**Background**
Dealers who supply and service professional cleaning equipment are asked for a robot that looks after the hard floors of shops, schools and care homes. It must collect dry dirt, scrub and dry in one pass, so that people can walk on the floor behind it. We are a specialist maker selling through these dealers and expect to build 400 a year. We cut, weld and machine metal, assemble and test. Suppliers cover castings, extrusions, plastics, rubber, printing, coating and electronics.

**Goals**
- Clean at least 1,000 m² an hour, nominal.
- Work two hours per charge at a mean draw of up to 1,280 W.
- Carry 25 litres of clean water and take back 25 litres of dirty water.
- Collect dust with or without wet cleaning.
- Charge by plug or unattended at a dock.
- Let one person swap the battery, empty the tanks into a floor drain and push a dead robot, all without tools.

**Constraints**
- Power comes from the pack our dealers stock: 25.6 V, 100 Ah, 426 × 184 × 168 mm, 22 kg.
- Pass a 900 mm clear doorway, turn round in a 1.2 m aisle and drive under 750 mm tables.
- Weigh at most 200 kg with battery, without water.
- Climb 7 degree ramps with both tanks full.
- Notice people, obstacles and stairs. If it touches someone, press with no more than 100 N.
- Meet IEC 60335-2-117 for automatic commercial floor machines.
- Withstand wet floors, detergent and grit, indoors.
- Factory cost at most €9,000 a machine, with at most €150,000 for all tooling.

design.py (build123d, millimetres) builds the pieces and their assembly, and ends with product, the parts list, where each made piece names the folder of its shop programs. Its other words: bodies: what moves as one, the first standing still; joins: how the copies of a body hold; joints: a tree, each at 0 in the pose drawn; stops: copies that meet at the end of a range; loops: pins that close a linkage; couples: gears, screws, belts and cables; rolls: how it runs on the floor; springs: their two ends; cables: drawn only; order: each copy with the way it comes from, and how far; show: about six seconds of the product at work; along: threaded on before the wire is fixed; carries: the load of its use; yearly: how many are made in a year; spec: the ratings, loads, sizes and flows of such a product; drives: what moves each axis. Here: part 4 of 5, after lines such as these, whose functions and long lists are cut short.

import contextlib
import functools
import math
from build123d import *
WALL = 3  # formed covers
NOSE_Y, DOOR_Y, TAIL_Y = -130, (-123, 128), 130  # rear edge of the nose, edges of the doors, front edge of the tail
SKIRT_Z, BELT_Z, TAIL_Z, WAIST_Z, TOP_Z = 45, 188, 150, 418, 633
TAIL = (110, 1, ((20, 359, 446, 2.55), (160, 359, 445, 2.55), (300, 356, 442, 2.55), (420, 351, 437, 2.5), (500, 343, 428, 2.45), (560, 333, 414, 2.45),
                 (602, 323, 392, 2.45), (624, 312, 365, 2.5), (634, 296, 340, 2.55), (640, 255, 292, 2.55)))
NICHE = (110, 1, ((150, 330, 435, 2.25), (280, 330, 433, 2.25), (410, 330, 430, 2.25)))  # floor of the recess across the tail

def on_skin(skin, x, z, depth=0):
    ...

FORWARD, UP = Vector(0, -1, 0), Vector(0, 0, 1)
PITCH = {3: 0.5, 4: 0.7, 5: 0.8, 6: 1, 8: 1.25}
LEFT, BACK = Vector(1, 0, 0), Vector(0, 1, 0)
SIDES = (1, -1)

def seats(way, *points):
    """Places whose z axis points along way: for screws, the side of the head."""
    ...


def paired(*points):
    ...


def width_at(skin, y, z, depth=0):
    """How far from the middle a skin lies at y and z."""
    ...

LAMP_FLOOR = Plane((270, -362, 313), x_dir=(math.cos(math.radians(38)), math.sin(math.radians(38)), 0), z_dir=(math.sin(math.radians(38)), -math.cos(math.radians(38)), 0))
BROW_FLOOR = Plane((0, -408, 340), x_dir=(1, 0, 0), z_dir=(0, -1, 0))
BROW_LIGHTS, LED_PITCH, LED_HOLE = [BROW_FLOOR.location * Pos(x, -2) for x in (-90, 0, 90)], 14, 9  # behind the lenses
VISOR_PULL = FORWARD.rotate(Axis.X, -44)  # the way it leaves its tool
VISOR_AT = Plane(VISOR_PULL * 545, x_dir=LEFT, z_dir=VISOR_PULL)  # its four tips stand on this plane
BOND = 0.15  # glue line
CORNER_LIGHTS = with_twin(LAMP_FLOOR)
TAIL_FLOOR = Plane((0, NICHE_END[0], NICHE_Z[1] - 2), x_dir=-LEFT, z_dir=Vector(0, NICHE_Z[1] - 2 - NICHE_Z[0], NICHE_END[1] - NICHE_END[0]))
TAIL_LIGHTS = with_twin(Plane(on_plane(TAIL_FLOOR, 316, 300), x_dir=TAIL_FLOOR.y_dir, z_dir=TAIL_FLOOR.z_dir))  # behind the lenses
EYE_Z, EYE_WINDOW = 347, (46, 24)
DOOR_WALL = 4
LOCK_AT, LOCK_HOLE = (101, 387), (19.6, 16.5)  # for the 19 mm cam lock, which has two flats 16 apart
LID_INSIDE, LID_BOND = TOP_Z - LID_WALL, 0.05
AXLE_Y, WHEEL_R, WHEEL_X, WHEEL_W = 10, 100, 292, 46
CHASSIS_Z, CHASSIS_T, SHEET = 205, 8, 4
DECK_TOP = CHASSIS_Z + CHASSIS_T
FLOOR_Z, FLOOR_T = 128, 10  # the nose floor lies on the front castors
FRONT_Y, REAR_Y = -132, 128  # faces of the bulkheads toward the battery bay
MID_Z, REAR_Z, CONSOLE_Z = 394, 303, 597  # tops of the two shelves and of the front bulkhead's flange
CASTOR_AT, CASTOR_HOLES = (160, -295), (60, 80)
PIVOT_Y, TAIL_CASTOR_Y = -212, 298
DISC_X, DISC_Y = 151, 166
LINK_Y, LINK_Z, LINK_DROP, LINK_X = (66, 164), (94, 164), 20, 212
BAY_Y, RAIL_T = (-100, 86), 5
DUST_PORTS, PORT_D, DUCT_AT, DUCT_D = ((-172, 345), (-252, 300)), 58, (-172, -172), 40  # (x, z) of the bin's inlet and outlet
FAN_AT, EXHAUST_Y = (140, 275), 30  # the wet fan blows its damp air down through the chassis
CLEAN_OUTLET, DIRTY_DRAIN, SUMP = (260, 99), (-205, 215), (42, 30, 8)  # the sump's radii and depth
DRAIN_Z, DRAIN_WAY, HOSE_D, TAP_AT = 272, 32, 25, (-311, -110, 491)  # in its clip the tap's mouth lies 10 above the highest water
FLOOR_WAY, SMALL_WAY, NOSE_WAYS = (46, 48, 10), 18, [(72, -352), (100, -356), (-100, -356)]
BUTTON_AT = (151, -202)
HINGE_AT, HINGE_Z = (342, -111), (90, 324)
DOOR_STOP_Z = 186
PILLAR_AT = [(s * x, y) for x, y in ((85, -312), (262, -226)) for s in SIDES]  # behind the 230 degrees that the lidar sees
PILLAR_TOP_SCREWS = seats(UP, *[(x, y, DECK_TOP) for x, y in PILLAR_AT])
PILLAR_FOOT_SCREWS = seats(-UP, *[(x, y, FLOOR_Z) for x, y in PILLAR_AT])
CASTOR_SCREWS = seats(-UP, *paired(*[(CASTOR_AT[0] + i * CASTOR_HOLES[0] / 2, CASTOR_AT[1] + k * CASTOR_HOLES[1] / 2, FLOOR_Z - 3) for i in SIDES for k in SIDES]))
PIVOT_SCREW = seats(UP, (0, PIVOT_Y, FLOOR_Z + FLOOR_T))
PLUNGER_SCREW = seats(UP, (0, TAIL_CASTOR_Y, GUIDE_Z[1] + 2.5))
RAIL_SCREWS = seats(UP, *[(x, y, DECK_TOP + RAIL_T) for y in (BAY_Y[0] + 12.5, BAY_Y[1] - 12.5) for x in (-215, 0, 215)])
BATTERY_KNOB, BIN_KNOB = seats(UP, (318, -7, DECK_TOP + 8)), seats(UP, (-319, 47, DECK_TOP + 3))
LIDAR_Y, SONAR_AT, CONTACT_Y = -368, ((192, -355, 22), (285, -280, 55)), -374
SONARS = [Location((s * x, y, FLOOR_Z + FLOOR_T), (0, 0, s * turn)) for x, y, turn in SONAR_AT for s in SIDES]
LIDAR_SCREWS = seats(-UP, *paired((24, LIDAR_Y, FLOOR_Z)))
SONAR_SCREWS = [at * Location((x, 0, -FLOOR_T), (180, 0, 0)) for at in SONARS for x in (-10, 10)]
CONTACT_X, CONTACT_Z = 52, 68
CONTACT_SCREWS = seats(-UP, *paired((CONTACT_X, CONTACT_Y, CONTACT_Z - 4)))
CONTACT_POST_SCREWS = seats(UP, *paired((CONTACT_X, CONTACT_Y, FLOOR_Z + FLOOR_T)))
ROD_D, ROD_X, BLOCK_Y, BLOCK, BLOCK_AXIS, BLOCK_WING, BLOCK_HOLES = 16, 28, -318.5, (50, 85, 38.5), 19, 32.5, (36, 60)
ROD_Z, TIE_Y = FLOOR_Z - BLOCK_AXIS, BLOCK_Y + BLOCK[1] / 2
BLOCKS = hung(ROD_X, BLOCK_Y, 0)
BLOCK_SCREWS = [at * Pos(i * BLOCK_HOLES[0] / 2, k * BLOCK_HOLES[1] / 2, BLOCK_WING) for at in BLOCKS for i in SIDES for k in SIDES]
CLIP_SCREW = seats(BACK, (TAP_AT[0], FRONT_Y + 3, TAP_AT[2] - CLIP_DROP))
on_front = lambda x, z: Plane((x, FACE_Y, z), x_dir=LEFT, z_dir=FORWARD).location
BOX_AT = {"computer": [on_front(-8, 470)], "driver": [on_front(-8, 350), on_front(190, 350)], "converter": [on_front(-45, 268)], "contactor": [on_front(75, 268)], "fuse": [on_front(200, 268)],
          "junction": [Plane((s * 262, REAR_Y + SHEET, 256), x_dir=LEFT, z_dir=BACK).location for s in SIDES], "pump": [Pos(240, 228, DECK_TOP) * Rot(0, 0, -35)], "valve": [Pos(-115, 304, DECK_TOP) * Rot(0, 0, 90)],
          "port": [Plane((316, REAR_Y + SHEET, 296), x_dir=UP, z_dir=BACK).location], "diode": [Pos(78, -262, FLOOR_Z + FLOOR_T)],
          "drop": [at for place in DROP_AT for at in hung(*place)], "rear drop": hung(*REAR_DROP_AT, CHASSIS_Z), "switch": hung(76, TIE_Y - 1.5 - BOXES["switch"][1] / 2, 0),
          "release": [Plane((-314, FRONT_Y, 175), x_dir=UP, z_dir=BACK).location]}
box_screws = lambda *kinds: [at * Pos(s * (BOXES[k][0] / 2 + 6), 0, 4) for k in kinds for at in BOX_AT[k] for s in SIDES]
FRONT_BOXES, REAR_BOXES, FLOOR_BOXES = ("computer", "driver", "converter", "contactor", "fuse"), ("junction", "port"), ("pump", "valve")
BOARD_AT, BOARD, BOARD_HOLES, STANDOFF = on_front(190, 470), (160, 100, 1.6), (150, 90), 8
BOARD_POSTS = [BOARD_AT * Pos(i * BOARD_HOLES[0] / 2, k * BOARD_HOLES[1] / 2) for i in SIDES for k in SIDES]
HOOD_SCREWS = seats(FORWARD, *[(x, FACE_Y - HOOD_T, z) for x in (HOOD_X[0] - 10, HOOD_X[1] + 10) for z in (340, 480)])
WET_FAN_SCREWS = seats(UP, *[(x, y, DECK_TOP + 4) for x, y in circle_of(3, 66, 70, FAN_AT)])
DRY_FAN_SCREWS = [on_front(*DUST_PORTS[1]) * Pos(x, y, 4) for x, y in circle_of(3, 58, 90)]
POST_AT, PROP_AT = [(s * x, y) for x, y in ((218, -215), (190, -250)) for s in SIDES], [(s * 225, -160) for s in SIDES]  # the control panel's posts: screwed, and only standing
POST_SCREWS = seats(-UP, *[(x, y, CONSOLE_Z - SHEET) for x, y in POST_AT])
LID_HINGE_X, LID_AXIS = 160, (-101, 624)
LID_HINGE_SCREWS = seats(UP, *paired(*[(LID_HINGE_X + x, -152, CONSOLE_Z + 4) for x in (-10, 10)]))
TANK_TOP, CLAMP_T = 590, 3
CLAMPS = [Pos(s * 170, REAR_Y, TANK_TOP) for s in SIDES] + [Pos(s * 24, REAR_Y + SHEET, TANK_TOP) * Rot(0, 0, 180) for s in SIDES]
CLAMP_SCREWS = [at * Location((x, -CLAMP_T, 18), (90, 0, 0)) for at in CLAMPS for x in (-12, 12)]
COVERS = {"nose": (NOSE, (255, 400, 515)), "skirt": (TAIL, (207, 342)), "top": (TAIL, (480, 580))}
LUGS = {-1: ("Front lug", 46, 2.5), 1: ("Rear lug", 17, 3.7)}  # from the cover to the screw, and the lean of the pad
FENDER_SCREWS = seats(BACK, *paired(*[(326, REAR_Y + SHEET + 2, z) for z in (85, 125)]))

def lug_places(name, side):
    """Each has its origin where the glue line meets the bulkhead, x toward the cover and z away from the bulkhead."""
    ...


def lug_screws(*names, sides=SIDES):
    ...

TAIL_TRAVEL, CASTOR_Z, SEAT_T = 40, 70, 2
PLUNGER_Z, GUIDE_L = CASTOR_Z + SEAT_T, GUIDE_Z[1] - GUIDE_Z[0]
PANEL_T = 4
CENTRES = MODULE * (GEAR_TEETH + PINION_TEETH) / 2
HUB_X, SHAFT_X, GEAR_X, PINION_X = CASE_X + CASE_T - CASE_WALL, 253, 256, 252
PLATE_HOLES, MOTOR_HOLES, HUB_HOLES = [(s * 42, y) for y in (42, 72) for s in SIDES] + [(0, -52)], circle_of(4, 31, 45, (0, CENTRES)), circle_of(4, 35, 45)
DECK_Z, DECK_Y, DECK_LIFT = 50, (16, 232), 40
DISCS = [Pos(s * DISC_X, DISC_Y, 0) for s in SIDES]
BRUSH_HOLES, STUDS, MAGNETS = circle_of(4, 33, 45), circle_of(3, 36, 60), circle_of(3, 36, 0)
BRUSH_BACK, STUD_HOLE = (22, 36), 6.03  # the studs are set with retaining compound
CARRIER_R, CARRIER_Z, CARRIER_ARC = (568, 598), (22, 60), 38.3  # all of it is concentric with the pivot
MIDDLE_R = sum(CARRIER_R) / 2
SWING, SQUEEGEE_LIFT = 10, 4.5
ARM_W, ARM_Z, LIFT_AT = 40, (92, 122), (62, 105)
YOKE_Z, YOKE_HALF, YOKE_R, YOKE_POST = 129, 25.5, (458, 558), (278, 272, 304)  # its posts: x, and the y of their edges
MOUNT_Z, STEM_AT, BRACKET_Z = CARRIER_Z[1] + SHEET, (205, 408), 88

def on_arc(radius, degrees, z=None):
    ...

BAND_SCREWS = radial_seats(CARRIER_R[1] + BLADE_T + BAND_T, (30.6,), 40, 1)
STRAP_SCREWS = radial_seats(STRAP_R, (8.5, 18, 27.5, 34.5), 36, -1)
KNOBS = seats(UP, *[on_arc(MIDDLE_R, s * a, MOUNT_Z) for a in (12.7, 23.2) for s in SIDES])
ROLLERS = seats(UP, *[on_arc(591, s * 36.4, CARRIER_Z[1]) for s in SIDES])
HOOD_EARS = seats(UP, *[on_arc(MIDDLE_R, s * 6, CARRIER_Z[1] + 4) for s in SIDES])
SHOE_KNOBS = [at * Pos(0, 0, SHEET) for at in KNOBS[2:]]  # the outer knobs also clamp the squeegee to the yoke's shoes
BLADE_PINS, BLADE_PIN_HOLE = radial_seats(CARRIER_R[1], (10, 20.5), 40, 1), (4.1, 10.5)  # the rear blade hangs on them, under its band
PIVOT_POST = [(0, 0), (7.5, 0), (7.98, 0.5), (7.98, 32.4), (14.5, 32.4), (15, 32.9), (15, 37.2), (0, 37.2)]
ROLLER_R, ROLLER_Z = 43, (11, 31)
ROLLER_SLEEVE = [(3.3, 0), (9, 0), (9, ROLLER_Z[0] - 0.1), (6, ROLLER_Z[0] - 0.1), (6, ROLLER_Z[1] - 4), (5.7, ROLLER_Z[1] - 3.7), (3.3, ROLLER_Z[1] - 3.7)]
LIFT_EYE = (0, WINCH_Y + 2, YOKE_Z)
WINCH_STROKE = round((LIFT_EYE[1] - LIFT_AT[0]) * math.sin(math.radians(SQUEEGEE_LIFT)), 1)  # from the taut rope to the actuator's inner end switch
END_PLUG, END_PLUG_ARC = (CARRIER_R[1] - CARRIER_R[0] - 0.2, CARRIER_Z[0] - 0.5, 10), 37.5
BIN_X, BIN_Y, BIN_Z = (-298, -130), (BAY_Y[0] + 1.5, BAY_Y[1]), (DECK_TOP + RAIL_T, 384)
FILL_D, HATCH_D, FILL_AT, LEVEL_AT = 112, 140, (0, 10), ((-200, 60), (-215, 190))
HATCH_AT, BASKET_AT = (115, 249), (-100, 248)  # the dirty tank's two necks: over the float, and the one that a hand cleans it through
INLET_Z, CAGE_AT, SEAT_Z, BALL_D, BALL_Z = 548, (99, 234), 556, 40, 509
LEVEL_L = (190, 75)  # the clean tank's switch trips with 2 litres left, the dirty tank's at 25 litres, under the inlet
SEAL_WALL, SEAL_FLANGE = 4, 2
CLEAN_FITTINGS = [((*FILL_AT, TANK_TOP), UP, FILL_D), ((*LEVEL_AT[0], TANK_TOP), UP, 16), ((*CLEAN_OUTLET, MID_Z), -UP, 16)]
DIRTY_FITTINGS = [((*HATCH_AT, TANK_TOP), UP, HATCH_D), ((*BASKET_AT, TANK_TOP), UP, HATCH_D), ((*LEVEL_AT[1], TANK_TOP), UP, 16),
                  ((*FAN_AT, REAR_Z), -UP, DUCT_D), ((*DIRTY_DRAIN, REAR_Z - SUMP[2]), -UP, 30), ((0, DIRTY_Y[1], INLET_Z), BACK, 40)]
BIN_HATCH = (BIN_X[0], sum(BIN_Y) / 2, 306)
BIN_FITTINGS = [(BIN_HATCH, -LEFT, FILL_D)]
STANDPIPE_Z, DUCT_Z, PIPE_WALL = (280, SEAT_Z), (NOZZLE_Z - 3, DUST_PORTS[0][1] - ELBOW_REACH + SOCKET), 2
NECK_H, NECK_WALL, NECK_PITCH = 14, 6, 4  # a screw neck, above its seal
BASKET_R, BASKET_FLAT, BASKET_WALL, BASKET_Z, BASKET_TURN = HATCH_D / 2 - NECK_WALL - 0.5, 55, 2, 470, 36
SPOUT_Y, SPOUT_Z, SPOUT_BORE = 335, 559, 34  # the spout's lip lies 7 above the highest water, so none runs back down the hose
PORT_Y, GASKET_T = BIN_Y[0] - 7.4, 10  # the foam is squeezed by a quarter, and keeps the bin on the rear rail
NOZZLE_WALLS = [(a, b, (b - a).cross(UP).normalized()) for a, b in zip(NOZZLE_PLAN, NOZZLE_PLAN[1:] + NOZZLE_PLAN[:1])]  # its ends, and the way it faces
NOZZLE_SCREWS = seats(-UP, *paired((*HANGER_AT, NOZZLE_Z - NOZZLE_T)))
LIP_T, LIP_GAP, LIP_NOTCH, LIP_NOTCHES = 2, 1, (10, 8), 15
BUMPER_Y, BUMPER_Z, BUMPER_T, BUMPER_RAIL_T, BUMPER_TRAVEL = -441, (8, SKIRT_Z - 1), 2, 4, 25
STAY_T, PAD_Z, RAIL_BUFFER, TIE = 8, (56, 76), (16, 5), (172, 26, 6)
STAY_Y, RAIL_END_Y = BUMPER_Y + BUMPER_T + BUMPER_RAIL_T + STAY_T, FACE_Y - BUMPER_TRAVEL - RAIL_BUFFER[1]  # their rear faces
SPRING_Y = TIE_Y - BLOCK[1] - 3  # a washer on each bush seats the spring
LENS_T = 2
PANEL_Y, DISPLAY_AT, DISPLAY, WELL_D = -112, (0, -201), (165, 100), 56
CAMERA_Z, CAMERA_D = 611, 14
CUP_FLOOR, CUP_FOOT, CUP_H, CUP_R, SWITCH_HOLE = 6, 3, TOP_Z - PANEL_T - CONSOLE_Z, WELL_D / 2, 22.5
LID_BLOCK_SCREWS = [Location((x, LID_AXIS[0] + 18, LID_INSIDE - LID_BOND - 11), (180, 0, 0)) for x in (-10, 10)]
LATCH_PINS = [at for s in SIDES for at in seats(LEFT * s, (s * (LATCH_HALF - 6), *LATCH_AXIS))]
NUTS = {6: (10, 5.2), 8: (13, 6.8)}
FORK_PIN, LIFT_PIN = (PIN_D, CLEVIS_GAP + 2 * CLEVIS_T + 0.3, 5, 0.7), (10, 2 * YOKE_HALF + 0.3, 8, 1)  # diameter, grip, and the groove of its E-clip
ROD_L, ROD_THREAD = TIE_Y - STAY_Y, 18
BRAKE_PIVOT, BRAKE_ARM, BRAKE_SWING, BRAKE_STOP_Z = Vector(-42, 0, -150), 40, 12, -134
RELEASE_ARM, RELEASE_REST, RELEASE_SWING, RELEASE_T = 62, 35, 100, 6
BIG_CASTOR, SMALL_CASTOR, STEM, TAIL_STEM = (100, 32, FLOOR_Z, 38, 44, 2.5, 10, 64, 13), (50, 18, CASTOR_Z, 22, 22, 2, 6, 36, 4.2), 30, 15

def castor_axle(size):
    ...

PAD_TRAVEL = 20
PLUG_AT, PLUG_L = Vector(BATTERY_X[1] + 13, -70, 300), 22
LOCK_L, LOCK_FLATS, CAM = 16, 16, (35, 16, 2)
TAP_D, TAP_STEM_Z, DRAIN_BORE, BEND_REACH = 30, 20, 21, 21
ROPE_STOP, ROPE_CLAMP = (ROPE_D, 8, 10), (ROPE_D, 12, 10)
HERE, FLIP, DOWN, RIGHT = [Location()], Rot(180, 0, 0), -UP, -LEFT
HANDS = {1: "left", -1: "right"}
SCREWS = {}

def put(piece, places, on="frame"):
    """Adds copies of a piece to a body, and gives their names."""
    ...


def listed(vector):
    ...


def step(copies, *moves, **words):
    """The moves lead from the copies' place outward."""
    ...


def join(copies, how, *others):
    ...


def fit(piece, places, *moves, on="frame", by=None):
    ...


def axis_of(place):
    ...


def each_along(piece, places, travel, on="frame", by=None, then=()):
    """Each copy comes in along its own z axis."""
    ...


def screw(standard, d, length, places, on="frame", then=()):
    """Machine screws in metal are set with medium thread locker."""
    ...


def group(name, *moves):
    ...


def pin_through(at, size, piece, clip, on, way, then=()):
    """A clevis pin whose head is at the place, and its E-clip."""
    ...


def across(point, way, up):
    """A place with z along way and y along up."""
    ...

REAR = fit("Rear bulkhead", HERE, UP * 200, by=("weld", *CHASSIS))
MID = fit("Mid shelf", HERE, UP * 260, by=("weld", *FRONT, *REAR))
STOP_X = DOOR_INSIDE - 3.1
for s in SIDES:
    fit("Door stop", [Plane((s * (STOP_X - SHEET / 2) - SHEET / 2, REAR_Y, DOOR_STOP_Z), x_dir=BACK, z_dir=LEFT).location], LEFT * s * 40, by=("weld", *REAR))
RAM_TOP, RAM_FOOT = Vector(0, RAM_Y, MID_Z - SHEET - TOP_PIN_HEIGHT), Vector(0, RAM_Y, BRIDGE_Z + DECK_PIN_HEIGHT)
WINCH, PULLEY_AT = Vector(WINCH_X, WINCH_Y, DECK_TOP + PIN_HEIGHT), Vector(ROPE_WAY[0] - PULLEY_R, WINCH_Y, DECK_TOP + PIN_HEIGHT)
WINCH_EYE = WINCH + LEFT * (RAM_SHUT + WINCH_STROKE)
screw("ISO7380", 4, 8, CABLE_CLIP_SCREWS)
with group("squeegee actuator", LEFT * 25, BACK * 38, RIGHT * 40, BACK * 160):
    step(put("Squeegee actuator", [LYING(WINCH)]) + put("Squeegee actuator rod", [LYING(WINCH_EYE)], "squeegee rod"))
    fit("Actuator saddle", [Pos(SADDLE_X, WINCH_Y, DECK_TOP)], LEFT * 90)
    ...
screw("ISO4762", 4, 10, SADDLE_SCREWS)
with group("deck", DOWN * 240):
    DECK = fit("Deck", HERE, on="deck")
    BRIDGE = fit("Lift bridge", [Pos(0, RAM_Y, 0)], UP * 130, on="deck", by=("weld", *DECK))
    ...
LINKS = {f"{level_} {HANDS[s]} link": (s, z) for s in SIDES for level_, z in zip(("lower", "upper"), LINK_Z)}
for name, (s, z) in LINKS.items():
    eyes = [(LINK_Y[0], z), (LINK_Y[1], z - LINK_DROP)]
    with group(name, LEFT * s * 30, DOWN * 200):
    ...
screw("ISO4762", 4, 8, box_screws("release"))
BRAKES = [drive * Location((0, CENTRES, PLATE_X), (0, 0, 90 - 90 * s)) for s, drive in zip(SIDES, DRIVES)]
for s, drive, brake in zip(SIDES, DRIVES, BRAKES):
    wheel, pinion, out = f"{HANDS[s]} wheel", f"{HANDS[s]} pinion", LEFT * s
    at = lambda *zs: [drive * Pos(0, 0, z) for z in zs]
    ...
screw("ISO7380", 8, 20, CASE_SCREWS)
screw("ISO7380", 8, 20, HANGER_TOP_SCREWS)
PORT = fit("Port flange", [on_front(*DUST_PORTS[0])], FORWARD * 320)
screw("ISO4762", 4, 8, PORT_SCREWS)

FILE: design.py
ELBOW = fit("Dust elbow", [Pos(*DUCT_AT, DUST_PORTS[0][1])], FORWARD * 320, by=("glue", *PORT))
DRY_FAN = fit("Dry fan", [on_front(*DUST_PORTS[1])], FORWARD * 320)
screw("ISO4762", 4, 8, DRY_FAN_SCREWS)
for port, seat in zip(DUST_PORTS, PORT + DRY_FAN):
    fit("Port gasket", seats(BACK, (port[0], PORT_Y, port[1])), BACK * 30, RIGHT * 250, by=("glue", seat))
fit("Dust duct", [Pos(*DUCT_AT, DUCT_Z[0])], DOWN * 340, by=("glue", *ELBOW))


def castor(name, size, top, piece, wheel):
    axle = top + castor_axle(size)
    CASTORS[name] = (top, axle)
    return put(f"{wheel} {piece}", [Pos(top)], BODY_OF.get(name, "frame")) + put(f"{wheel} fork", [Pos(top)], f"{name} fork") + put(f"{wheel} wheel", seats(LEFT, axle), f"{name} wheel")


# Nose floor, with the castors, the sensors and the squeegee's pivot
CASTORS, BODY_OF = {}, {f"{hand} squeegee castor": "squeegee" for hand in HANDS.values()} | {"tail castor": "tail plunger"}
with group("nose floor", FORWARD * 280):
    FLOOR = fit("Nose floor", HERE)
    fit("Floor grommet", [Pos(x, y, FLOOR_Z) for x, y in NOSE_WAYS], DOWN * 20, by=("snap", *FLOOR))
    for s in SIDES:
        step(castor(f"{HANDS[s]} castor", BIG_CASTOR, Vector(s * CASTOR_AT[0], CASTOR_AT[1], FLOOR_Z), "plate", "Castor"), DOWN * 140)
    screw("ISO4762", 8, 12, CASTOR_SCREWS)
    fit("Pillar", [Pos(x, y, FLOOR_Z + FLOOR_T) for x, y in PILLAR_AT], UP * 80)
    screw("ISO7380", 8, 20, PILLAR_FOOT_SCREWS)
    fit("Lidar", [Pos(0, LIDAR_Y, FLOOR_Z + FLOOR_T)], UP * 80)
    fit("Sonar", SONARS, UP * 80)
    screw("ISO7380", 4, 16, LIDAR_SCREWS + SONAR_SCREWS)
    fit("Drop sensor", BOX_AT["drop"], DOWN * 140)
    fit("Bumper switch", BOX_AT["switch"], DOWN * 140)
    fit("Charge diode", BOX_AT["diode"], UP * 80)
    screw("ISO4762", 4, 10, box_screws("drop", "switch", "diode"))
    BALL_BUSHES = fit("Ball bush", BLOCKS, DOWN * 140)
    screw("ISO4762", 4, 40, BLOCK_SCREWS)
    fit("Contact post", [Pos(s * CONTACT_X, CONTACT_Y, CONTACT_Z) for s in SIDES], DOWN * 140)
    screw("ISO7380", 4, 16, CONTACT_POST_SCREWS)
    PIVOT_Z = FLOOR_Z - PIVOT_POST[-1][1]
    fit("Pivot post", [Pos(0, PIVOT_Y, PIVOT_Z)], DOWN * 140)
    screw("ISO7380", 8, 20, PIVOT_SCREW)
screw("ISO7380", 8, 20, PILLAR_TOP_SCREWS)
fit("Drop sensor", BOX_AT["rear drop"], DOWN * 220)
screw("ISO4762", 4, 10, box_screws("rear drop"))

# Yoke, squeegee arm and dust nozzle
with group("yoke", DOWN * 36, BACK * 420):
    YOKE = fit("Squeegee yoke", HERE, on="squeegee")
    fit("Yoke shoe", [Location((0, 0, MOUNT_Z + SHEET / 2), (0, turn, 0)) for turn in (0, 180)], DOWN * 50, on="squeegee", by=("weld", *YOKE))
    fit("Rope clamp", [Pos(LIFT_EYE) * Pos(0, 0, -SHEET - ROPE_CLAMP[2])], DOWN * 50, on="squeegee")
with group("swing arm", DOWN * 40.5, FORWARD * 85, DOWN * 100):
    ARM = fit("Swing arm", [Pos(0, PIVOT_Y, ARM_Z[0])], on="arm")
    each_along("Bush 16", seats(DOWN, (0, PIVOT_Y, ARM_Z[0])) + seats(UP, (0, PIVOT_Y, ARM_Z[1])), 20, "arm", ("press", *ARM))
    each_along("Bush 10", [at for s in SIDES for at in seats(LEFT * s, (s * ARM_W / 2, *LIFT_AT))], 20, "arm", ("press", *ARM))
fit("Washer 6x25", [Pos(0, PIVOT_Y, PIVOT_Z - 1.5)], DOWN * 100)
screw("ISO4762", 6, 12, seats(DOWN, (0, PIVOT_Y, PIVOT_Z - 1.5)))
pin_through(across(Vector(YOKE_HALF, *LIFT_AT), LEFT, DOWN), LIFT_PIN, "Lift pin", "E-clip 8", "squeegee", DOWN)
COLLECTOR = [Pos(0, CONTACT_Y, CONTACT_Z) * FLIP]
step(put("Dock contacts", COLLECTOR) + put("Dock pads", COLLECTOR, "dock pads"), DOWN * 80)
screw("ISO4762", 4, 10, CONTACT_SCREWS)
with group("nozzle", DOWN * 70):
    NOZZLE = fit("Dust nozzle", HERE)
    for piece, (a, b, out) in zip(("Nozzle lip", "Nozzle flap", "Long rear lip", "Short rear lip", "Nozzle flap"), NOZZLE_WALLS):
        fit(piece, [across((a + b) / 2 + UP * LIP_GAP, out, UP)], out * 20, by=("glue", *NOZZLE))
screw("ISO7380", 6, 12, NOZZLE_SCREWS)

# Tail castor
TAIL_FOOT, SPRING_FOOT = Vector(0, TAIL_CASTOR_Y, CASTOR_Z), Vector(0, TAIL_CASTOR_Y, PLUNGER_Z)
with group("tail castor", DOWN * 250):
    step(castor("tail castor", SMALL_CASTOR, TAIL_FOOT, "stem", "Tail castor"))
    SPRING_SEAT = fit("Washer 8x40", [Pos(TAIL_FOOT)], UP * 30, on="tail plunger")
    fit("Castor plunger", [Pos(SPRING_FOOT)], UP * 30, on="tail plunger")
    fit("Castor spring", [Pos(SPRING_FOOT)], UP * 190, on="tail plunger")
PLUNGER_WASHER = fit("Washer 6x25", [PLUNGER_SCREW[0] * Pos(0, 0, -1.5)], UP * 20, LEFT * 340, on="tail plunger")
screw("ISO4762", 6, 12, PLUNGER_SCREW, "tail plunger", then=[UP * 420])

# Squeegee: two knobs hold it to the yoke, and it slides out backward
with group("squeegee", BACK * 260):
    CARRIER = fit("Squeegee carrier", HERE, on="squeegee")
    each_along("Blade pin", [at * Pos(0, 0, -BLADE_PIN_HOLE[1]) for at in BLADE_PINS], 20, "squeegee", ("glue", *CARRIER))
    fit("Front blade", HERE, FORWARD * 150, on="squeegee")
    fit("Blade strap", HERE, FORWARD * 150, on="squeegee")
    screw("ISO7380", 5, 16, STRAP_SCREWS, "squeegee")
    fit("End plug", [Plane(on_arc(MIDDLE_R, a, CARRIER_Z[0]), x_dir=BACK.rotate(Axis.Z, -a), z_dir=LEFT.rotate(Axis.Z, -a)).location for a in (-END_PLUG_ARC, END_PLUG_ARC)],
        DOWN * 30, on="squeegee", by=("glue", *CARRIER))
    fit("Rear blade", HERE, BACK * 150, on="squeegee")
    fit("Blade band", HERE, BACK * 150, on="squeegee")
    screw("ISO7380", 5, 16, BAND_SCREWS, "squeegee")
    fit("Suction hood", HERE, UP * 70, on="squeegee")
    screw("ISO7380", 5, 12, HOOD_EARS, "squeegee")
    for s in SIDES:  # the nuts set the castors' height, and with it how far the blades bend
        x, y = s * STEM_AT[0], STEM_AT[1]
        fit(f"{HANDS[s].title()} squeegee mount", HERE, UP * 70, on="squeegee")
        with group(f"{HANDS[s]} squeegee castor", DOWN * 60):
            step(castor(f"{HANDS[s]} squeegee castor", SMALL_CASTOR, Vector(x, y, SMALL_CASTOR[2]), "stem", "Small castor"))
            fit("Nut M8", [Pos(x, y, BRACKET_Z - SHEET - NUTS[8][1])], UP * 45, on="squeegee")
        fit("Nut M8", [Pos(x, y, BRACKET_Z)], UP * 30, on="squeegee")
    each_along("Star knob", KNOBS[:2], 20, "squeegee")
    each_along("Long star knob", SHOE_KNOBS, 24, "squeegee")
    for s, at in zip(SIDES, ROLLERS):
        fit("Roller sleeve", [at], UP * 40, on="squeegee")
        fit("Tip roller", [at], UP * 40, on=f"{HANDS[s]} roller")
        fit("Washer 6x18", [at * Pos(0, 0, ROLLER_SLEEVE[-1][1])], UP * 20, on="squeegee")
        screw("ISO4762", 6, 40, [at * Pos(0, 0, ROLLER_SLEEVE[-1][1] + 1.6)], "squeegee")

# Fan, pump, valve and electrics
for s, at in zip(SIDES, BOX_AT["junction"]):
    fit("Junction box", [at], BACK * 2, LEFT * s * 150)
    screw("ISO4762", 4, 8, [place for place in box_screws("junction") if place.position.X * s > 0], then=[BACK * 35, LEFT * s * 170])
SLEEVE = put("Wet fan sleeve", [Pos(*FAN_AT, STANDPIPE_Z[0])])
step(put("Wet fan", [Pos(*FAN_AT, DECK_TOP)]) + SLEEVE, BACK * 200)
fit("Pump", BOX_AT["pump"], LEFT * 160)
fit("Valve", BOX_AT["valve"], BACK * 120)
screw("ISO4762", 4, 10, WET_FAN_SCREWS + box_screws(*FLOOR_BOXES), then=[UP * 420])
BOX_NAMES = {"computer": "Computer", "driver": "Motor driver", "converter": "Converter", "contactor": "Contactor", "fuse": "Fuse holder"}
for kind, piece in BOX_NAMES.items():
    fit(piece, BOX_AT[kind], FORWARD * 300)
fit("Charge port", BOX_AT["port"], LEFT * 130)
screw("ISO4762", 4, 8, box_screws(*FRONT_BOXES))
screw("ISO4762", 4, 8, box_screws("port"))
each_along("Standoff", BOARD_POSTS, 20)
fit("Control board", [BOARD_AT * Pos(0, 0, STANDOFF)], FORWARD * 300)
screw("ISO7380", 3, 6, [at * Pos(0, 0, STANDOFF + BOARD[2]) for at in BOARD_POSTS])
fit("Electronics hood", HERE, FORWARD * 300)
screw("ISO7380", 4, 6, HOOD_SCREWS)
fit("Guide rail", [Pos(0, BAY_Y[0] - RAIL_T, DECK_TOP)], UP * 3, BACK * 30, RIGHT * 700)
fit("Guide rail", [Location((0, BAY_Y[1] + RAIL_T, DECK_TOP), (0, 0, 180))], UP * 6, FORWARD * 60, RIGHT * 700)
screw("ISO10642", 5, 12, RAIL_SCREWS)


def sealed(fittings, tank_):
    """Snaps a seal into the tank for each fitting, and gives each fitting's place on its seal, with that seal."""
    for at, way, d in fittings:
        seal = fit(f"Tank seal {d}", seats(-way, at), way * 20, by=("snap", *tank_))
        yield Plane(Vector(at) + way * SEAL_FLANGE, x_dir=DOWN if abs(way.Z) < 0.5 else FORWARD, z_dir=way).location, ("press", *seal)


CAPS = {}


def capped(name, seat, d, cap, *inside):
    """A neck in its seal, what hangs in it, and its cap."""
    at, join_ = seat
    neck = each_along(f"Tank neck {d}", [at], 30, by=join_)
    for piece, place in inside:
        fit(piece, [place], UP * 150, by=("rests", *neck))
    CAPS[name] = (at, each_along(cap, [at], 30, name) + neck)


# Tanks
with group("clean tank", UP * 260):
    CLEAN = fit("Clean tank", HERE, by=("rests", *MID))
    FILLER, LOW_LEVEL, OUTLET = sealed(CLEAN_FITTINGS, CLEAN)
with group("dirty tank", UP * 12, BACK * 60, UP * 27, BACK * 250):
    HATCH, CLEAN_OUT, HIGH_LEVEL, PIPE_SEAL, DRAIN, INLET = sealed(DIRTY_FITTINGS, fit("Dirty tank", HERE))
    INLET_COPY = fit("Suction elbow", INLET[:1], BACK * 40, by=INLET[1])
    with group("spout", FORWARD * 16, Vector(BASKET_AT[0] + 22, -44, 0), UP * 90):
        SPOUT = fit("Inlet spout", HERE)
        join(each_along("Pipe sleeve", seats(BACK, (0, SPOUT_Y + 2.5, INLET_Z)), 20, by=("glue", *SPOUT)), "press", *INLET_COPY)
PIPE = fit("Standpipe", [Pos(*FAN_AT, STANDPIPE_Z[0])], UP * 340, by=(*PIPE_SEAL[1], *SLEEVE))
with group("float valve", UP * 140):
    HEAD = fit("Float head", HERE)
    join(each_along("Pipe sleeve", seats(DOWN, (*FAN_AT, SEAT_Z)), 20, by=("glue", *HEAD)), "press", *PIPE)
    fit("Float ball", [Pos(*CAGE_AT, BALL_Z)], DOWN * 100, on="float")
    CAGE = fit("Float cage", [Pos(*CAGE_AT, 0)], DOWN * 100, by=("glue", *HEAD))
    fit("Foam sock", [Pos(*CAGE_AT, 0)], DOWN * 100, by=("press", *CAGE))
DRAIN_COPY = fit("Drain elbow", DRAIN[:1], DOWN * 17, RIGHT * 170, by=DRAIN[1])
BEND = Vector(DIRTY_DRAIN[0], REAR_Y, DRAIN_Z)
BEND_COPY = fit("Bulkhead elbow", [Plane(BEND, x_dir=RIGHT, z_dir=FORWARD).location], FORWARD * 30, RIGHT * 200, by=("snap", *REAR))
fit("Strainer", [OUTLET[0] * Rot(0, 0, 90)], DOWN * 17, LEFT * 130, by=OUTLET[1])
for piece, (at, join_) in (("Low level switch", LOW_LEVEL), ("High level switch", HIGH_LEVEL)):
    fit(piece, [at], UP * 200, by=join_)
capped("fill cap", FILLER, FILL_D, "Vented cap")
capped("float cap", HATCH, HATCH_D, "Tank cap")
capped("clean-out cap", CLEAN_OUT, HATCH_D, "Tank cap", ("Debris basket", Location((*BASKET_AT, 0), (0, 0, BASKET_TURN))))
fit("Tank clamp", CLAMPS, UP * 60)
screw("ISO7380", 4, 8, CLAMP_SCREWS)

# Console and lid
with group("lid", UP * 60):
    LID = fit("Lid", HERE, on="lid")
    fit("Hinge block", [Pos(s * LID_HINGE_X, 0, 0) for s in SIDES], DOWN * 30, on="lid", by=("glue", *LID))
    fit("Lid buffer", [Pos(s * 232, REAR_Y + 18, LID_INSIDE) for s in SIDES], DOWN * 30, on="lid", by=("glue", *LID))
    with group("latch", DOWN * 50):
        CRADLE = fit("Latch cradle", HERE, on="lid", by=("glue", *LID))
        fit("Latch", HERE, UP * 50, on="latch")
        each_along("Latch pin", LATCH_PINS, 25, "lid", ("glue", *CRADLE))
    for s in SIDES:
        at = [Pos(s * LID_HINGE_X, *LID_AXIS)]
        step(put("Lid hinge foot", at) + put("Lid hinge leaf", at, "lid"), DOWN * 40)
    screw("TAPPING", 2.9, 9.5, [Pos(s * LID_HINGE_X, 0, 0) * at for s in SIDES for at in LID_BLOCK_SCREWS], "lid")
screw("ISO4762", 4, 8, LID_HINGE_SCREWS)
CAMERA_Y = -324
SWITCHES = [Pos(at) for at in paired((*BUTTON_AT, CONSOLE_Z + CUP_FLOOR))]
with group("console", UP * 70):
    PANEL = fit("Control panel", HERE)
    fit("Panel post", [Pos(x, y, CONSOLE_Z) for x, y in POST_AT + PROP_AT], DOWN * 40, by=("glue", *PANEL))
    fit("Switch cup", [at * Pos(0, 0, -CUP_FLOOR) for at in SWITCHES], DOWN * 40, by=("glue", *PANEL))
    step(put("Stop button", SWITCHES[:1]) + put("Stop button head", SWITCHES[:1], "stop button"), UP * 60)
    step(put("Main switch", SWITCHES[1:]) + put("Main switch knob", SWITCHES[1:], "main switch"), UP * 60)
    fit("Switch nut", [at * Pos(0, 0, CUP_FOOT - CUP_FLOOR - 6) for at in SWITCHES], DOWN * 14)
    fit("Display", [Pos(*DISPLAY_AT, TOP_Z - PANEL_T)], DOWN * 40, by=("glue", *PANEL))
    with group("camera pod", FORWARD * 40):
        POD = fit("Camera pod", HERE, by=("glue", *PANEL))
        fit("Camera", [Plane((0, CAMERA_Y, CAMERA_Z), x_dir=LEFT, z_dir=FORWARD).location], BACK * 30, DOWN * 50, by=("glue", *POD))
screw("ISO4762", 4, 12, POST_SCREWS)
for at, piece in zip(SWITCHES, ("Stop contacts", "Main contacts")):
    fit(piece, [at * Pos(0, 0, -13)], FORWARD * 150)

# Bumper and covers
on_rods = lambda y, way=BACK: seats(way, *paired((ROD_X, y, ROD_Z)))
with group("bumper", FORWARD * 340):
    RAIL = fit("Bumper rail", HERE, on="bumper")
    fit("Bumper stay", HERE, BACK * 320, on="bumper", by=("weld", *RAIL))
    fit("Bumper strip", HERE, FORWARD * 320, on="bumper", by=("glue", *RAIL))
    each_along("Rail buffer", seats(FORWARD, *paired((332, RAIL_END_Y, 64))), -20, "bumper", ("glue", *RAIL))
    RODS = each_along("Bumper rod", on_rods(STAY_Y), 20, "bumper")
    screw("ISO7380", 8, 20, on_rods(STAY_Y - STAY_T, FORWARD), "bumper")
    BUMPER_STOPS = [each_along("Bumper stop", [at], ROD_L, "bumper", ("glue", shaft))[0] for at, shaft in zip(on_rods(STAY_Y), RODS)]
    each_along("Bumper spring", on_rods(STAY_Y), ROD_L, "bumper")
    ROD_WASHERS = each_along("Washer M16", on_rods(SPRING_Y), ROD_L)
    PADS = [fit(f"{name} pad", HERE, FORWARD * 60, on="bumper", by=("glue", *RAIL))[0] for name in ("Front", "Left corner", "Right corner", "Left end", "Right end")]
    fit("Nose band", HERE, FORWARD * 340, on="bumper", by=("glue", *PADS))
fit("Bumper tie", [across((0, TIE_Y, ROD_Z), BACK, UP)], DOWN * 140, on="bumper")
screw("ISO7380", 8, 16, on_rods(TIE_Y + TIE[2]), "bumper")
for s in SIDES:
    fit(f"{HANDS[s].title()} fender", HERE, LEFT * s * 70)
screw("ISO7380", 4, 6, FENDER_SCREWS)


def lugs(name, cover):
    way = COVERS[name][0][1]
    fit(LUGS[way][0], [at for s in SIDES for at in lug_places(name, s)], BACK * -way * 50, by=("glue", *cover))


def lamp(piece, floor, away, cover, lights, sides=SIDES):
    """A lens on the floor of a recess, and its lights behind the wall."""
    for s in sides:
        flip = lambda v: Vector(s * v.X, v.Y, v.Z)
        out = flip(floor.z_dir)
        fit(piece, [Plane(flip(floor.origin) + out * (LENS_T / 2 + 0.05), x_dir=flip(floor.x_dir), z_dir=out * s).location], out * 4, flip(away) * 60, by=("glue", *cover))
    each_along("Light", [at * Pos(0, 0, -WALL - BOND) * FLIP for at in lights], 30, by=("glue", *cover))


with group("nose", FORWARD * 340):
    NOSE_COPY = fit("Nose", HERE)
    lugs("nose", NOSE_COPY)
    lamp("Corner lens", LAMP_FLOOR, LAMP_FLOOR.z_dir, NOSE_COPY, CORNER_LIGHTS)
    lamp("Brow lens", BROW_FLOOR, FORWARD, NOSE_COPY, BROW_LIGHTS, (1,))
    fit("Visor", [VISOR_AT.location], VISOR_PULL * 200, by=("glue", *NOSE_COPY))
with group("tail skirt", BACK * 340):
    SKIRT = fit("Tail skirt", HERE)
    lugs("skirt", SKIRT)
    lamp("Tail lens", TAIL_FLOOR, LEFT, SKIRT, TAIL_LIGHTS)
    fit("Rear sensor", [Plane((0, on_skin(NICHE, 0, EYE_Z, WALL).Y - 0.85, EYE_Z), x_dir=LEFT, z_dir=BACK).location], FORWARD * 40, by=("glue", *SKIRT))
with group("tail top", BACK * 340):
    TOP = fit("Tail top", HERE)
    lugs("top", TOP)
    fit("Latch keeper", HERE, FORWARD * 50, by=("glue", *TOP))
for s in SIDES:
    screw("TAPPING", 4.2, 13, lug_screws(*COVERS, sides=[s]), then=[LEFT * s * 90])

# Drain hose, battery and dust bin, behind the doors. The tap is taken from its clip, and reaches a floor drain on 0.6 m of hose.
CLIP = fit("Tap clip", [Location(TAP_AT, (0, 0, 180))], BACK * 10, RIGHT * 80)
screw("ISO7380", 4, 8, CLIP_SCREW)
TAP = [Location(TAP_AT, (0, 0, 90))]
TAP_BODY = put("Drain tap", TAP)
step(TAP_BODY + put("Drain tap lever", TAP, "tap lever"), BACK * 30, RIGHT * 80)
join(TAP_BODY, "snap", *CLIP)
HOSE_ENDS = [BEND + BACK * 16, BEND + BACK * 62, BEND + (-32, -BEND_REACH, 0), Vector(TAP_AT) + DOWN * 24]
for at, off, screw_side, tail in zip(HOSE_ENDS, (BACK * 30, FORWARD * 14, RIGHT * 15, DOWN * 15), (UP, UP, DOWN, BACK), BEND_COPY + DRAIN_COPY + BEND_COPY + TAP_BODY):
    fit("Hose cuff", [Plane(at, x_dir=screw_side, z_dir=off).location], off, RIGHT * 170, by=("press", tail))
BATTERY = fit("Battery", HERE, LEFT * 520)
fit("Battery plug", [Pos(PLUG_AT)], FORWARD * 15, DOWN * 30, LEFT * 80, by=("snap", *BATTERY))
each_along("Star knob", BATTERY_KNOB, 20)
with group("dust bin", RIGHT * 260):
    BIN = fit("Dust bin", HERE)
    outlet = seats(BACK, (DUST_PORTS[1][0], BIN_Y[0], DUST_PORTS[1][1]))
    collar = put("Dust filter collar", outlet)
    step(put("Dust filter", outlet) + collar, BACK * 58, UP * (BIN_HATCH[2] - DUST_PORTS[1][1]), RIGHT * 120)
    join(collar, "press", *BIN)
    capped("bin cap", *sealed(BIN_FITTINGS, BIN), FILL_D, "Bin cap")
fit("Bin stop", [BIN_KNOB[0] * Pos(0, 0, -CLAMP_T)], RIGHT * 80)
each_along("Star knob", BIN_KNOB, 20)
LOCK_FACE = [Vector(width_at(TAIL, TAIL_Y, LOCK_AT[1] + d), LOCK_AT[0], LOCK_AT[1] + d) for d in (-10, 0, 10)]
LOCK = Plane(LOCK_FACE[1], x_dir=BACK, z_dir=BACK.cross(LOCK_FACE[2] - LOCK_FACE[0]))
for s in SIDES:
    name = f"{HANDS[s]} door"
    with group(name, FORWARD * 4, LEFT * s * 110):
        door = fit(name.capitalize(), HERE, on=name)
        fit(f"{name.capitalize()} rail", HERE, LEFT * -s * 50, on=name, by=("glue", *door))
        fit("Magnet", seats(LEFT * s, (s * STOP_X, REAR_Y - 10, DOOR_STOP_Z)), LEFT * -s * 30, on=name, by=("glue", *door))
        if s > 0:
            step(put("Lock barrel", [LOCK.location], name) + put("Lock plug", [LOCK.location], "lock"), LOCK.z_dir * 30)
            fit("Lock nut", [LOCK.location * Pos(0, 0, -DOOR_WALL - 3.05)], LOCK.z_dir * -30, on=name)
    each_along("Shoulder screw", [Pos(s * HINGE_AT[0], HINGE_AT[1], z) for z in HINGE_Z], 20, then=[FORWARD * 14, DOWN * 380])
step(put("Lock cam", [LOCK.location], "lock"), LOCK.z_dir * -1.5, DOWN * 30, FORWARD * 20 + LEFT * 12, DOWN * 400, turn={"at": listed(LOCK.origin), "axis": listed(-LOCK.z_dir), "angle": 90})

# The brushes
for k, (s, disc) in enumerate(zip(SIDES, DISCS)):
    back = put("Brush back", [disc], f"{HANDS[s]} brush")
    step(back + put("Bristles", [disc], f"{HANDS[s]} brush"), DOWN * 45)
    join(back, "magnet", *[f"Magnet-{3 * k + i}" for i in (1, 2, 3)])


# ---------------------------------------------------------------- pieces
def made(material, finish, *names):
    return {name: {"folder": name.lower().replace(" ", "_"), "material": material, "finish": finish} for name in names}


def bought(name, material, finish, grams, *threads):
    return {"bought": name, "material": material, "finish": finish, "grams": grams, **({"threads": list(threads)} if threads else {})}


def thread(d, start, end, at=(0, 0), male=False, pitch=None):
    return {"male": male, "d": d, "pitch": pitch or PITCH[d], "from": [*at, start], "to": [*at, end]}


WHITE, BLACK, COATED, ZINC, SATIN, ANODISED = "#f2f2f2 plastic", "#141414 plastic", "#1c1c1c paint", "zinc steel", "stainless steel", "aluminium"
MADE = {
    **made("ABS", WHITE, "Nose", "Nose band", "Tail top", "Tail skirt", "Left door", "Right door", "Latch"),
    **made("ABS", BLACK, "Lid", "Control panel", "Panel post", "Camera pod", "Hinge block", "Front lug", "Rear lug", "Switch cup", "Debris basket"),
    **made("PC", BLACK, "Visor"),
    **made("PC", "#161c1c plastic", "Corner lens", "Brow lens", "Tail lens"),
    **made("mild steel S235", COATED, "Chassis", "Nose floor", "Front bulkhead", "Rear bulkhead", "Mid shelf", "Rear shelf", "Link hanger", "Hinge lug", "Door stop", "Clevis", "Bumper rail", "Bumper stay", "Guide rail", "Castor guide",
           "Spring shroud", "Drip roof", "Top clevis", "Pulley bracket"),
    **made("mild steel S235", ZINC, "Deck link", "Bumper tie"),
    **made("free-cutting steel 11SMnPb30", COATED, "Pillar"),
    **made("free-cutting steel 11SMnPb30", ZINC, "Contact post", "Nozzle hanger", "Bearing spacer"),
    **made("steel C45", "blackened steel", "Wheel shaft"),
    **made("steel C45", ZINC, "Wheel hub"),
    **made("steel C45", "nickel", "Castor plunger"),
    **made("spring steel", COATED, "Castor spring", "Bumper spring"),
    **made("alloy steel 42CrMo4", "blackened steel", "Wheel gear", "Pinion"),
    **made("aluminium 6061-T6", ANODISED, "Gear case", "Motor plate", "Bearing hub", "Brush hub", "Swing arm"),
    **made("aluminium 6061-T6", COATED, "Wheel rim", "Squeegee carrier"),
    **made("aluminium 5052-H32", ANODISED, "Electronics hood"),
    **made("aluminium 5052-H32", "#f2f2f2 paint", "Left fender", "Right fender"),
    **made("stainless steel 304", SATIN, "Tank clamp", "Bin stop", "Deck", "Lift bridge", "Deck clevis", "Rope fork", "Skirt strap", "Blade band", "Left squeegee mount", "Right squeegee mount", "Squeegee yoke", "Yoke shoe", "Dust nozzle"),
    **made("stainless steel 304", COATED, "Blade strap"),
    **made("stainless steel 303", SATIN, "Pivot post", "Roller sleeve"),
    **made("rubber NBR", "black rubber", "Tyre", "Swing buffer", "Splash skirt", "Nozzle lip", "Nozzle flap", "Long rear lip", "Short rear lip", "Bumper stop"),
    **made("rubber NR", "#d9736c rubber", "Rear blade", "Front blade"),
    **made("rubber EPDM", "#6b6b6b rubber", "Bumper strip"),
    **made("foam", "black rubber", "Port gasket", "End plug"),
    **made("acetal (POM)", BLACK, "Tip roller", "Cable pulley"),
    **made("HDPE", "#3c4146 plastic", "Clean tank", "Dirty tank", "Dust bin"),
    **made("PVC", "grey plastic", "Standpipe", "Dust duct", "Port flange"),
    **made("PA12", BLACK, "Suction hood", "Actuator saddle", "Float head", "Float cage", "Latch cradle", "Latch keeper", "Left door rail", "Right door rail",
           "Inlet spout", "Front pad", "Left corner pad", "Right corner pad", "Left end pad", "Right end pad"),
    **made("FR4", "green", "Control board"),
    **made("mild steel S235", COATED, "Bin guide"),
}
WHEEL_UNIT = "brushless planetary gear motor 24 V 250 W 3000 rpm 15:1, with encoder, and a spring brake with hand release"
BRUSH_UNIT = "brushless planetary gear motor 24 V 250 W 3000 rpm 15:1, IP65"
DECK_UNIT, WINCH_UNIT = (f"electric linear actuator 24 V, {force} N, 10 mm/s, stroke 50, self-locking, with end switches" for force in (750, 300))
BRUSH, HINGE = "disc brush 300 mm, nylon bristles, with steel drive ring", "concealed torque hinge, 6 mm shaft, 3.5 N m"
BIG, SMALL = "swivel castor 100 x 32, polyurethane, on a plate 100 x 85, 150 kg", "swivel castor 50 x 18, stem M8 x 30, 40 kg"
TAIL_UNIT, TAP_UNIT = "swivel castor 50 x 18, polyurethane, stem M8 x 15, 60 kg", "ball valve with a tail for a 25 mm hose"
WET_UNIT, FILTER_UNIT = "brushless bypass suction fan 24 V 150 W, with its driver and inlet sleeve", "washable pleated filter cartridge 66 x 68, with a rubber collar"
RELEASE_UNIT = "over-centre release lever for two Bowden cables, pull 8.5 mm"
DOCK_UNIT = "charging collector 50 A, whose 24 V solenoid sets two pads down 20 mm onto the floor plate of a dock, against a return spring"
STOP, SELECTOR, CAM_LOCK = "emergency stop button 22 mm, 40 mm head, twist release, IP65, two NC contacts 24 V 6 A", "selector switch 22 mm, two positions, IP65, 24 V 6 A", "door lock with a 19 mm barrel, 16 long, and a screwed-on tongue of 35"
BARREL = thread(22, -13, -0.5, male=True, pitch=1.5)
BOUGHT = {
    **{name: {"bought": f"{standard} {'' if standard == 'TAPPING' else 'M'}{d}x{length}"} for name, (standard, d, length) in SCREWS.items()},
    "Bearing outer ring": {"bought": "BEARING 6004"}, "Bearing inner ring": {"bought": "BEARING 6004"}, **{f"Nut M{d}": {"bought": f"ISO4032 M{d}"} for d in NUTS},
    "E-clip 5": {"bought": "DIN6799 5"}, "E-clip 8": {"bought": "DIN6799 8"}, "Latch pin": {"bought": "ISO2338 4x14"}, "Blade pin": {"bought": "ISO2338 4x14"}, "Drive stud": {"bought": "ISO2338 6x14"}, "Magnet": {"bought": "MAGNET 12x3"}, "Lid buffer": {"bought": "FOOT 10x3"},
    "Keeper pin": {"bought": "ISO2338 4x24"}, "Case dowel": {"bought": "ISO2338 5x12"}, "Rail buffer": {"bought": "FOOT 16x5"}, "Washer M16": {"bought": "ISO7089 M16"},
    "Shaft seal": bought("rotary shaft seal 25 x 42 x 7, type A, nbr", "rubber NBR", "black rubber", 12),
    "Circlip 42": bought("bore circlip DIN 472 42 x 1.75, groove 44.5 x 1.85", "spring steel", "blackened steel", 5.4),
    "Circlip 20": bought("shaft circlip DIN 471 20 x 1.2, groove 19 x 1.3", "spring steel", "blackened steel", 1.3),
    "Circlip 14": bought("shaft circlip DIN 471 14 x 1, groove 13.4 x 1.1", "spring steel", "blackened steel", 0.6),
    "Shim": bought("shim ring DIN 988 20 x 26 x 0.5", "steel", "bright steel", 0.8),
    "Ball bush": bought("housed linear ball bush 16, long, block 50 x 85 x 38.5, 1230 N", "aluminium", ANODISED, 400),
    "Bumper rod": bought(f"linear shaft 16 h6 x {ROD_L:g}, hardened and chromed, both ends tapped M8", "steel", "chrome", 220, thread(8, 0, ROD_THREAD), thread(8, ROD_L, ROD_L - ROD_THREAD)),
    **{f"Key {size}": bought(f"parallel key DIN6885 A {size.replace('x', ' x ')}, steel C45", "steel C45", "bright steel", grams) for size, grams in (("6x6x22", 5.8), ("5x5x16", 2.9), ("5x5x18", 3.3))},
    **{f"Washer {d}x{outside}": bought(f"large or penny washer M{d}, {outside} x {t}, zinc steel", ZINC, ZINC, grams) for d, outside, t, grams in ((5, 20, 1.2, 2.8), (6, 18, 1.6, 2.8), (6, 25, 1.5, 5.4), (8, 24, 2, 6.2), (8, 40, 2, 19))},
    **{f"Bush {d}": bought(f"flanged plain bush {d} x {d + 2} x {length}, flange {rim}, plastic", "filled pa6 with solid lubricant", "dark grey plastic", grams) for d, length, rim, grams in ((8, 7.5, 15, 0.5), (10, 15, 18, 1), (16, 12, 24, 1.2))},
    "Shoulder screw": bought("shoulder screw 8 x 8, M6, 12.9, with a locking patch", "alloy steel 12.9", "blackened steel", 10, thread(6, 0, -11, male=True)),
    "Fork pin": bought("clevis pin 6 x 28, grooved for an E-clip", "free-cutting steel", ZINC, 7.7),
    "Lift pin": bought("clevis pin 10 x 54, grooved for an E-clip", "stainless steel", SATIN, 36),
    "Standoff": bought("male-female hexagon standoff M3 x 8 + 4, brass", "brass", "brass", 1.7, thread(3, 0, -SHEET, male=True), thread(3, STANDOFF, STANDOFF - 6)),
    **{name: bought(f"star knob 32, M6x{stud} stud, DIN 6336", "pa6, glass-filled, with a steel stud", BLACK, 16, thread(6, 0, -stud, male=True)) for name, stud in (("Star knob", 16), ("Long star knob", 20))},
    "Wheel gearbox": bought(WHEEL_UNIT, "steel", "blackened steel", 1500, *[thread(5, 0, -10, (x, y - CENTRES)) for x, y in MOTOR_HOLES]),
    "Wheel motor": bought(WHEEL_UNIT, "steel and copper", ANODISED, 1900), "Wheel brake": bought(WHEEL_UNIT, "steel and copper", ZINC, 750),
    "Wheel encoder": bought(WHEEL_UNIT, "plastic", BLACK, 80), "Wheel motor shaft": bought(WHEEL_UNIT, "steel", "bright steel", 70),
    "Brake lever": bought(WHEEL_UNIT, "steel", ZINC, 20), "Brake release": bought(RELEASE_UNIT, "zinc die-cast", COATED, 70), "Brake release lever": bought(RELEASE_UNIT, "steel", "#c0281e paint", 45),
    "Brush gearbox": bought(BRUSH_UNIT, "steel", "blackened steel", 1700, *[thread(6, 0, 12, at) for at in BRUSH_HOLES]), "Brush motor": bought(BRUSH_UNIT, "steel and copper", COATED, 2900),
    "Brush motor shaft": bought(BRUSH_UNIT, "steel", "bright steel", 100, thread(5, BRUSH_BACK[0] + 0.5, BRUSH_BACK[0] + 13.5)),
    "Brush back": bought(BRUSH, "PP with a steel ring", "#303030 plastic", 850), "Bristles": bought(BRUSH, "nylon bristles", "#d8d8d0 plastic", 350),
    "Deck actuator": bought(DECK_UNIT, "aluminium and zinc", ANODISED, 670), "Deck actuator rod": bought(DECK_UNIT, "stainless steel", "chrome", 200),
    "Squeegee actuator": bought(WINCH_UNIT, "aluminium and zinc", ANODISED, 670), "Squeegee actuator rod": bought(WINCH_UNIT, "stainless steel", "chrome", 200),
    "Wet fan": bought(WET_UNIT, "aluminium and steel", ZINC, 1300), "Wet fan sleeve": bought(WET_UNIT, "rubber EPDM", "black rubber", 10),
    "Dry fan": bought("brushless suction fan 24 V 100 W, with its driver", "aluminium and steel", ZINC, 850),
    "Pump": bought("peristaltic pump 24 V 8 W, 0.3 l/min", "plastic and steel", BLACK, 260), "Valve": bought("solenoid valve 24 V 5 W, normally closed, two outlets", "plastic and copper", "grey plastic", 130),
    "Castor plate": bought(BIG, ZINC, ZINC, 295), "Castor fork": bought(BIG, ZINC, ZINC, 304), "Castor wheel": bought(BIG, "polyurethane on nylon", "#303030 plastic", 198),
    "Small castor stem": bought(SMALL, ZINC, ZINC, 42, thread(8, 0, STEM, male=True)), "Small castor fork": bought(SMALL, ZINC, ZINC, 57), "Small castor wheel": bought(SMALL, "rubber", "black rubber", 32),
    "Tail castor stem": bought(TAIL_UNIT, ZINC, ZINC, 34, thread(8, 0, TAIL_STEM, male=True)), "Tail castor fork": bought(TAIL_UNIT, ZINC, ZINC, 57), "Tail castor wheel": bought(TAIL_UNIT, "polyurethane on nylon", "#303030 plastic", 34),
    "Rope stop": bought("swaged stop for 2 mm wire rope", "copper", "copper", 4), "Rope clamp": bought("screw-on stop for 2 mm wire rope, with two grub screws", "stainless steel", SATIN, 8),
    "Fairlead": bought("snap-in rope fairlead for an 18 mm hole, 8 mm panel", "acetal (POM)", BLACK, 4),
    "Battery plug": bought("battery plug 120 A, two poles, keyed", "PC and copper", "grey plastic", 60), "Charge diode": bought("ideal diode module 30 V 50 A", "aluminium", ANODISED, 70),
    "Battery": bought("LiFePO4 battery pack 25.6 V 100 Ah, with protection, management and thermistor", "steel case", "#27496d paint", 22000),
    "Computer": bought("fanless navigation computer 12 V 25 W, with radio and inertial unit", "aluminium", ANODISED, 1100),
    "Motor driver": bought("dual brushless driver 24 V 2 x 30 A, with CAN and brake outputs", "aluminium", COATED, 480),
    "Converter": bought("DC converter 24 V to 12 V 10 A, with a remote-on input", "aluminium", ANODISED, 220), "Contactor": bought("contactor 24 V 100 A", "plastic and copper", BLACK, 350),
    "Fuse holder": bought("fuse holder with fuses of 80, 40 and 20 A, and a minus busbar", "plastic and copper", "red plastic", 90), "Junction box": bought("sealed junction box with keyed sockets, 24 V 40 A", "plastic and copper", "grey plastic", 120),

    "Charge port": bought("charging socket 50 A, with a rubber flap, and a pilot contact that the plug opens", "plastic and copper", BLACK, 60),
    "Dock contacts": bought(DOCK_UNIT, "plastic and copper", BLACK, 260), "Dock pads": bought(DOCK_UNIT, "plastic and copper", "copper", 80),
    "Drop sensor": bought("infrared drop sensor 5 V, whose output is closed while it sees the floor", "plastic", BLACK, 12),
    "Bumper switch": bought("inductive switch 5 V, 4 mm, normally open, IP67", "plastic", BLACK, 14),
    "Lidar": bought("2D lidar 12 V 4 W, 25 m", "plastic and aluminium", BLACK, 280, *[thread(4, 0, 8, (x, 0)) for x in (-24, 24)]),
    "Sonar": bought("ultrasonic sensor 5 V", "plastic", "#303030 plastic", 30, *[thread(4, 0, 8, (x, 0)) for x in (-10, 10)]),
    "Light": bought("LED module 24 V 0.7 W", "plastic", "#2fbfb0 plastic", 5),
    "Display": bought("touch display, 7 inch, 12 V 4 W", "glass and steel", "#2a2c30 plastic", 320), "Camera": bought("USB camera module 5 V", "plastic", "#303030 plastic", 15),
    "Rear sensor": bought("infrared time-of-flight sensor 5 V, 8 x 8 zones, for obstacles and drops", "plastic", "#d8d8d8 plastic", 20),
    "Stop button": bought(STOP, "pa6", BLACK, 14, BARREL), "Stop button head": bought(STOP, "pa6", "#c0281e plastic", 14),
    "Main switch": bought(SELECTOR, "pa6", BLACK, 14, BARREL), "Main switch knob": bought(SELECTOR, "pa6", "#d8d8d8 plastic", 16),
    "Switch nut": bought("fixing ring M22 x 1.5", "pa6", "grey plastic", 4, thread(22, 0, 6, pitch=1.5)), "Stop contacts": bought(STOP, "pa6", "grey plastic", 28), "Main contacts": bought(SELECTOR, "pa6", "grey plastic", 28),
    "Lock barrel": bought(CAM_LOCK, "zinc die-cast", "chrome", 18, thread(19, 0, -LOCK_L, male=True, pitch=1)), "Lock plug": bought(CAM_LOCK, "zinc die-cast", "chrome", 12),
    "Lock cam": bought(CAM_LOCK, ZINC, ZINC, 11), "Lock nut": bought(CAM_LOCK, ZINC, ZINC, 3.2, thread(19, 0, 3, pitch=1)),
    "Lid hinge foot": bought(HINGE, "zinc die-cast", COATED, 52), "Lid hinge leaf": bought(HINGE, "zinc die-cast", COATED, 24),
    **{f"Tank neck {d}": bought(f"push-in tank neck {d}, threaded for its cap", "PP", BLACK, d / 2, thread(d, 3, NECK_H, male=True, pitch=NECK_PITCH)) for d in (FILL_D, HATCH_D)},
    **{name: bought(f"screw cap {d} for a tank, {kind}", "PP", "#2b6cb0 plastic", 0.7 * d, thread(d, 4, NECK_H, pitch=NECK_PITCH))
       for name, d, kind in (("Tank cap", HATCH_D, "with a gasket"), ("Bin cap", FILL_D, "with a gasket"), ("Vented cap", FILL_D, "vented"))},
    "Pipe sleeve": bought("rubber sleeve for 40 mm pipe, 48 x 14", "rubber EPDM", "black rubber", 10), "Foam sock": bought("open-cell filter sock 48 x 70", "foam", "black rubber", 4),
    **{f"{name} level switch": bought(f"float level switch, {length} long", "PP", WHITE, 18) for name, length in zip(("Low", "High"), LEVEL_L)},
    **{f"Tank seal {d}": bought(f"push-in tank seal for a {d} mm spigot and a {d + 2 * SEAL_WALL} mm hole", "rubber EPDM", "black rubber", d / 5) for d in (16, 30, 40, FILL_D, HATCH_D)},
    "Dust elbow": bought("solvent-weld elbow 90 degrees for 40 mm pipe", "PVC", "grey plastic", 45),
    "Suction elbow": bought("push-in elbow 40 for a 38 mm hose, with a long spigot", "PP", BLACK, 26), "Drain elbow": bought("push-in elbow 30 for a 25 mm hose", "PP", BLACK, 14),
    "Bulkhead elbow": bought("snap-in bulkhead elbow for 25 mm hoses", "PP", BLACK, 16), "Strainer": bought("push-in tank strainer for a 6 mm tube, which shuts itself when its bowl is taken off", "PP", "grey plastic", 12),
    "Drain tap": bought(TAP_UNIT, "PP", "grey plastic", 35), "Drain tap lever": bought(TAP_UNIT, "PP", "#2b6cb0 plastic", 5), "Tap clip": bought("pipe clip 30", "PP", "grey plastic", 4),
    "Hose cuff": bought("rubber cuff of a 25 mm hose, with a worm-drive clamp", "rubber EPDM", "black rubber", 14),
    **{f"{name} grommet": bought(f"rubber grommet for a {hole} mm hole, {hole} x {hole - 6}, {panel} mm panel", "rubber EPDM", "black rubber", 3) for name, hole, panel in (("Cable", 26, SHEET), ("Tube", SMALL_WAY, CHASSIS_T), ("Floor", SMALL_WAY, FLOOR_T))},
    "Cable clip": bought("nylon clip for an 8 mm cable, 10 wide, with a tab for M4", "pa6", BLACK, 1),
    "Edge trim": bought("rubber edge trim for an 8 mm plate, 170 long", "rubber EPDM", "black rubber", 5),
    "Dust filter": bought(FILTER_UNIT, "polyester and PP", WHITE, 45), "Dust filter collar": bought(FILTER_UNIT, "rubber NBR", "black rubber", 7),
    "Feed fitting": bought("push-in fitting M6, 6 mm tube, straight", "brass", "nickel", 7, thread(6, 0, -4, male=True)), "Float ball": bought("hollow float ball 40", "PP", "orange plastic", 8),
}


# ---------------------------------------------------------------- motion
def hinge(name, on, moves, at, axis, **words):
    return {"name": name, "type": "hinge", "on": on, "moves": moves, "at": listed(at), "axis": listed(axis), **words}


def slide(name, on, moves, at, axis, travel, **words):
    return {**hinge(name, on, moves, at, axis, range=[0, travel], **words), "type": "slide"}


LID_OPEN, DOOR_OPEN, DOOR_AJAR, LATCH_OPEN = 101, 90, 88, 40
JOINTS = [
    *[hinge(f"{hand} wheel", "frame", f"{hand} wheel", (s * WHEEL_X, AXLE_Y, WHEEL_R), LEFT) for s, hand in HANDS.items()],
    *[hinge(f"{hand} pinion", "frame", f"{hand} pinion", (s * PINION_X, AXLE_Y, WHEEL_R + CENTRES), LEFT) for s, hand in HANDS.items()],
    hinge("deck actuator swing", "frame", "deck actuator", RAM_TOP, LEFT),
    slide("deck lift", "deck actuator", "deck rod", RAM_FOOT, UP, DECK_LIFT),
    *[hinge(name, "frame", name, (s * (LINK_X + 4), LINK_Y[0], z), LEFT) for name, (s, z) in LINKS.items()],
    hinge("deck", "lower left link", "deck", (LINK_X + 4, LINK_Y[1], LINK_Z[0] - LINK_DROP), LEFT),
    *[hinge(f"{hand} brush", "deck", f"{hand} brush", (s * DISC_X, DISC_Y, DECK_Z), UP) for s, hand in HANDS.items()],
    # The arm passes between the brush motors, which leave it this range
    hinge("squeegee swing", "frame", "arm", (0, PIVOT_Y, sum(ARM_Z) / 2), UP, range=[-SWING, SWING], holds_by="load"),
    hinge("squeegee lift", "arm", "squeegee", (0, *LIFT_AT), LEFT, range=[0, SQUEEGEE_LIFT]),
    slide("squeegee actuator", "frame", "squeegee rod", WINCH_EYE, RIGHT, WINCH_STROKE),
    slide("tail spring", "frame", "tail plunger", TAIL_FOOT, UP, TAIL_TRAVEL),
    slide("bumper", "frame", "bumper", (ROD_X, BLOCK_Y, ROD_Z), BACK, BUMPER_TRAVEL),
    slide("dock pads", "frame", "dock pads", COLLECTOR[0].position, DOWN, PAD_TRAVEL),
    hinge("brake release", "frame", "brake release", BOX_AT["release"][0].position, BACK, range=[0, RELEASE_SWING], after={"right door": DOOR_AJAR}, holds_by=["Brake release lever-1", "Brake release-1"]),
    *[hinge(f"{hand} brake lever", "frame", f"{hand} brake lever", (at * Pos(BRAKE_PIVOT)).position, Plane(at).y_dir, range=[0, BRAKE_SWING]) for hand, at in zip(HANDS.values(), BRAKES)],
    *[hinge(name, "frame", name, at.position, axis_of(at), type="screw", pitch=NECK_PITCH, range=[0, 900], comes_out=True, holds_by=pair,
            after={"right door": DOOR_AJAR} if name == "bin cap" else {"latch": LATCH_OPEN, "lid": LID_OPEN}) for name, (at, pair) in CAPS.items()],
    hinge("pulley", "frame", "pulley", PULLEY_AT, BACK),
    *[hinge(f"{hand} roller", "squeegee", f"{hand} roller", at.position + UP * ROLLER_Z[0], UP) for hand, at in zip(HANDS.values(), ROLLERS)],
    *[hinge(f"{name} swivel", BODY_OF.get(name, "frame"), f"{name} fork", top, UP) for name, (top, _) in CASTORS.items()],
    *[hinge(f"{name} wheel", f"{name} fork", f"{name} wheel", axle, LEFT) for name, (_, axle) in CASTORS.items()],
    hinge("lid", "frame", "lid", (0, *LID_AXIS), LEFT, range=[0, LID_OPEN], after={"latch": LATCH_OPEN}, holds_by=["Lid hinge leaf-1", "Lid hinge foot-1"]),
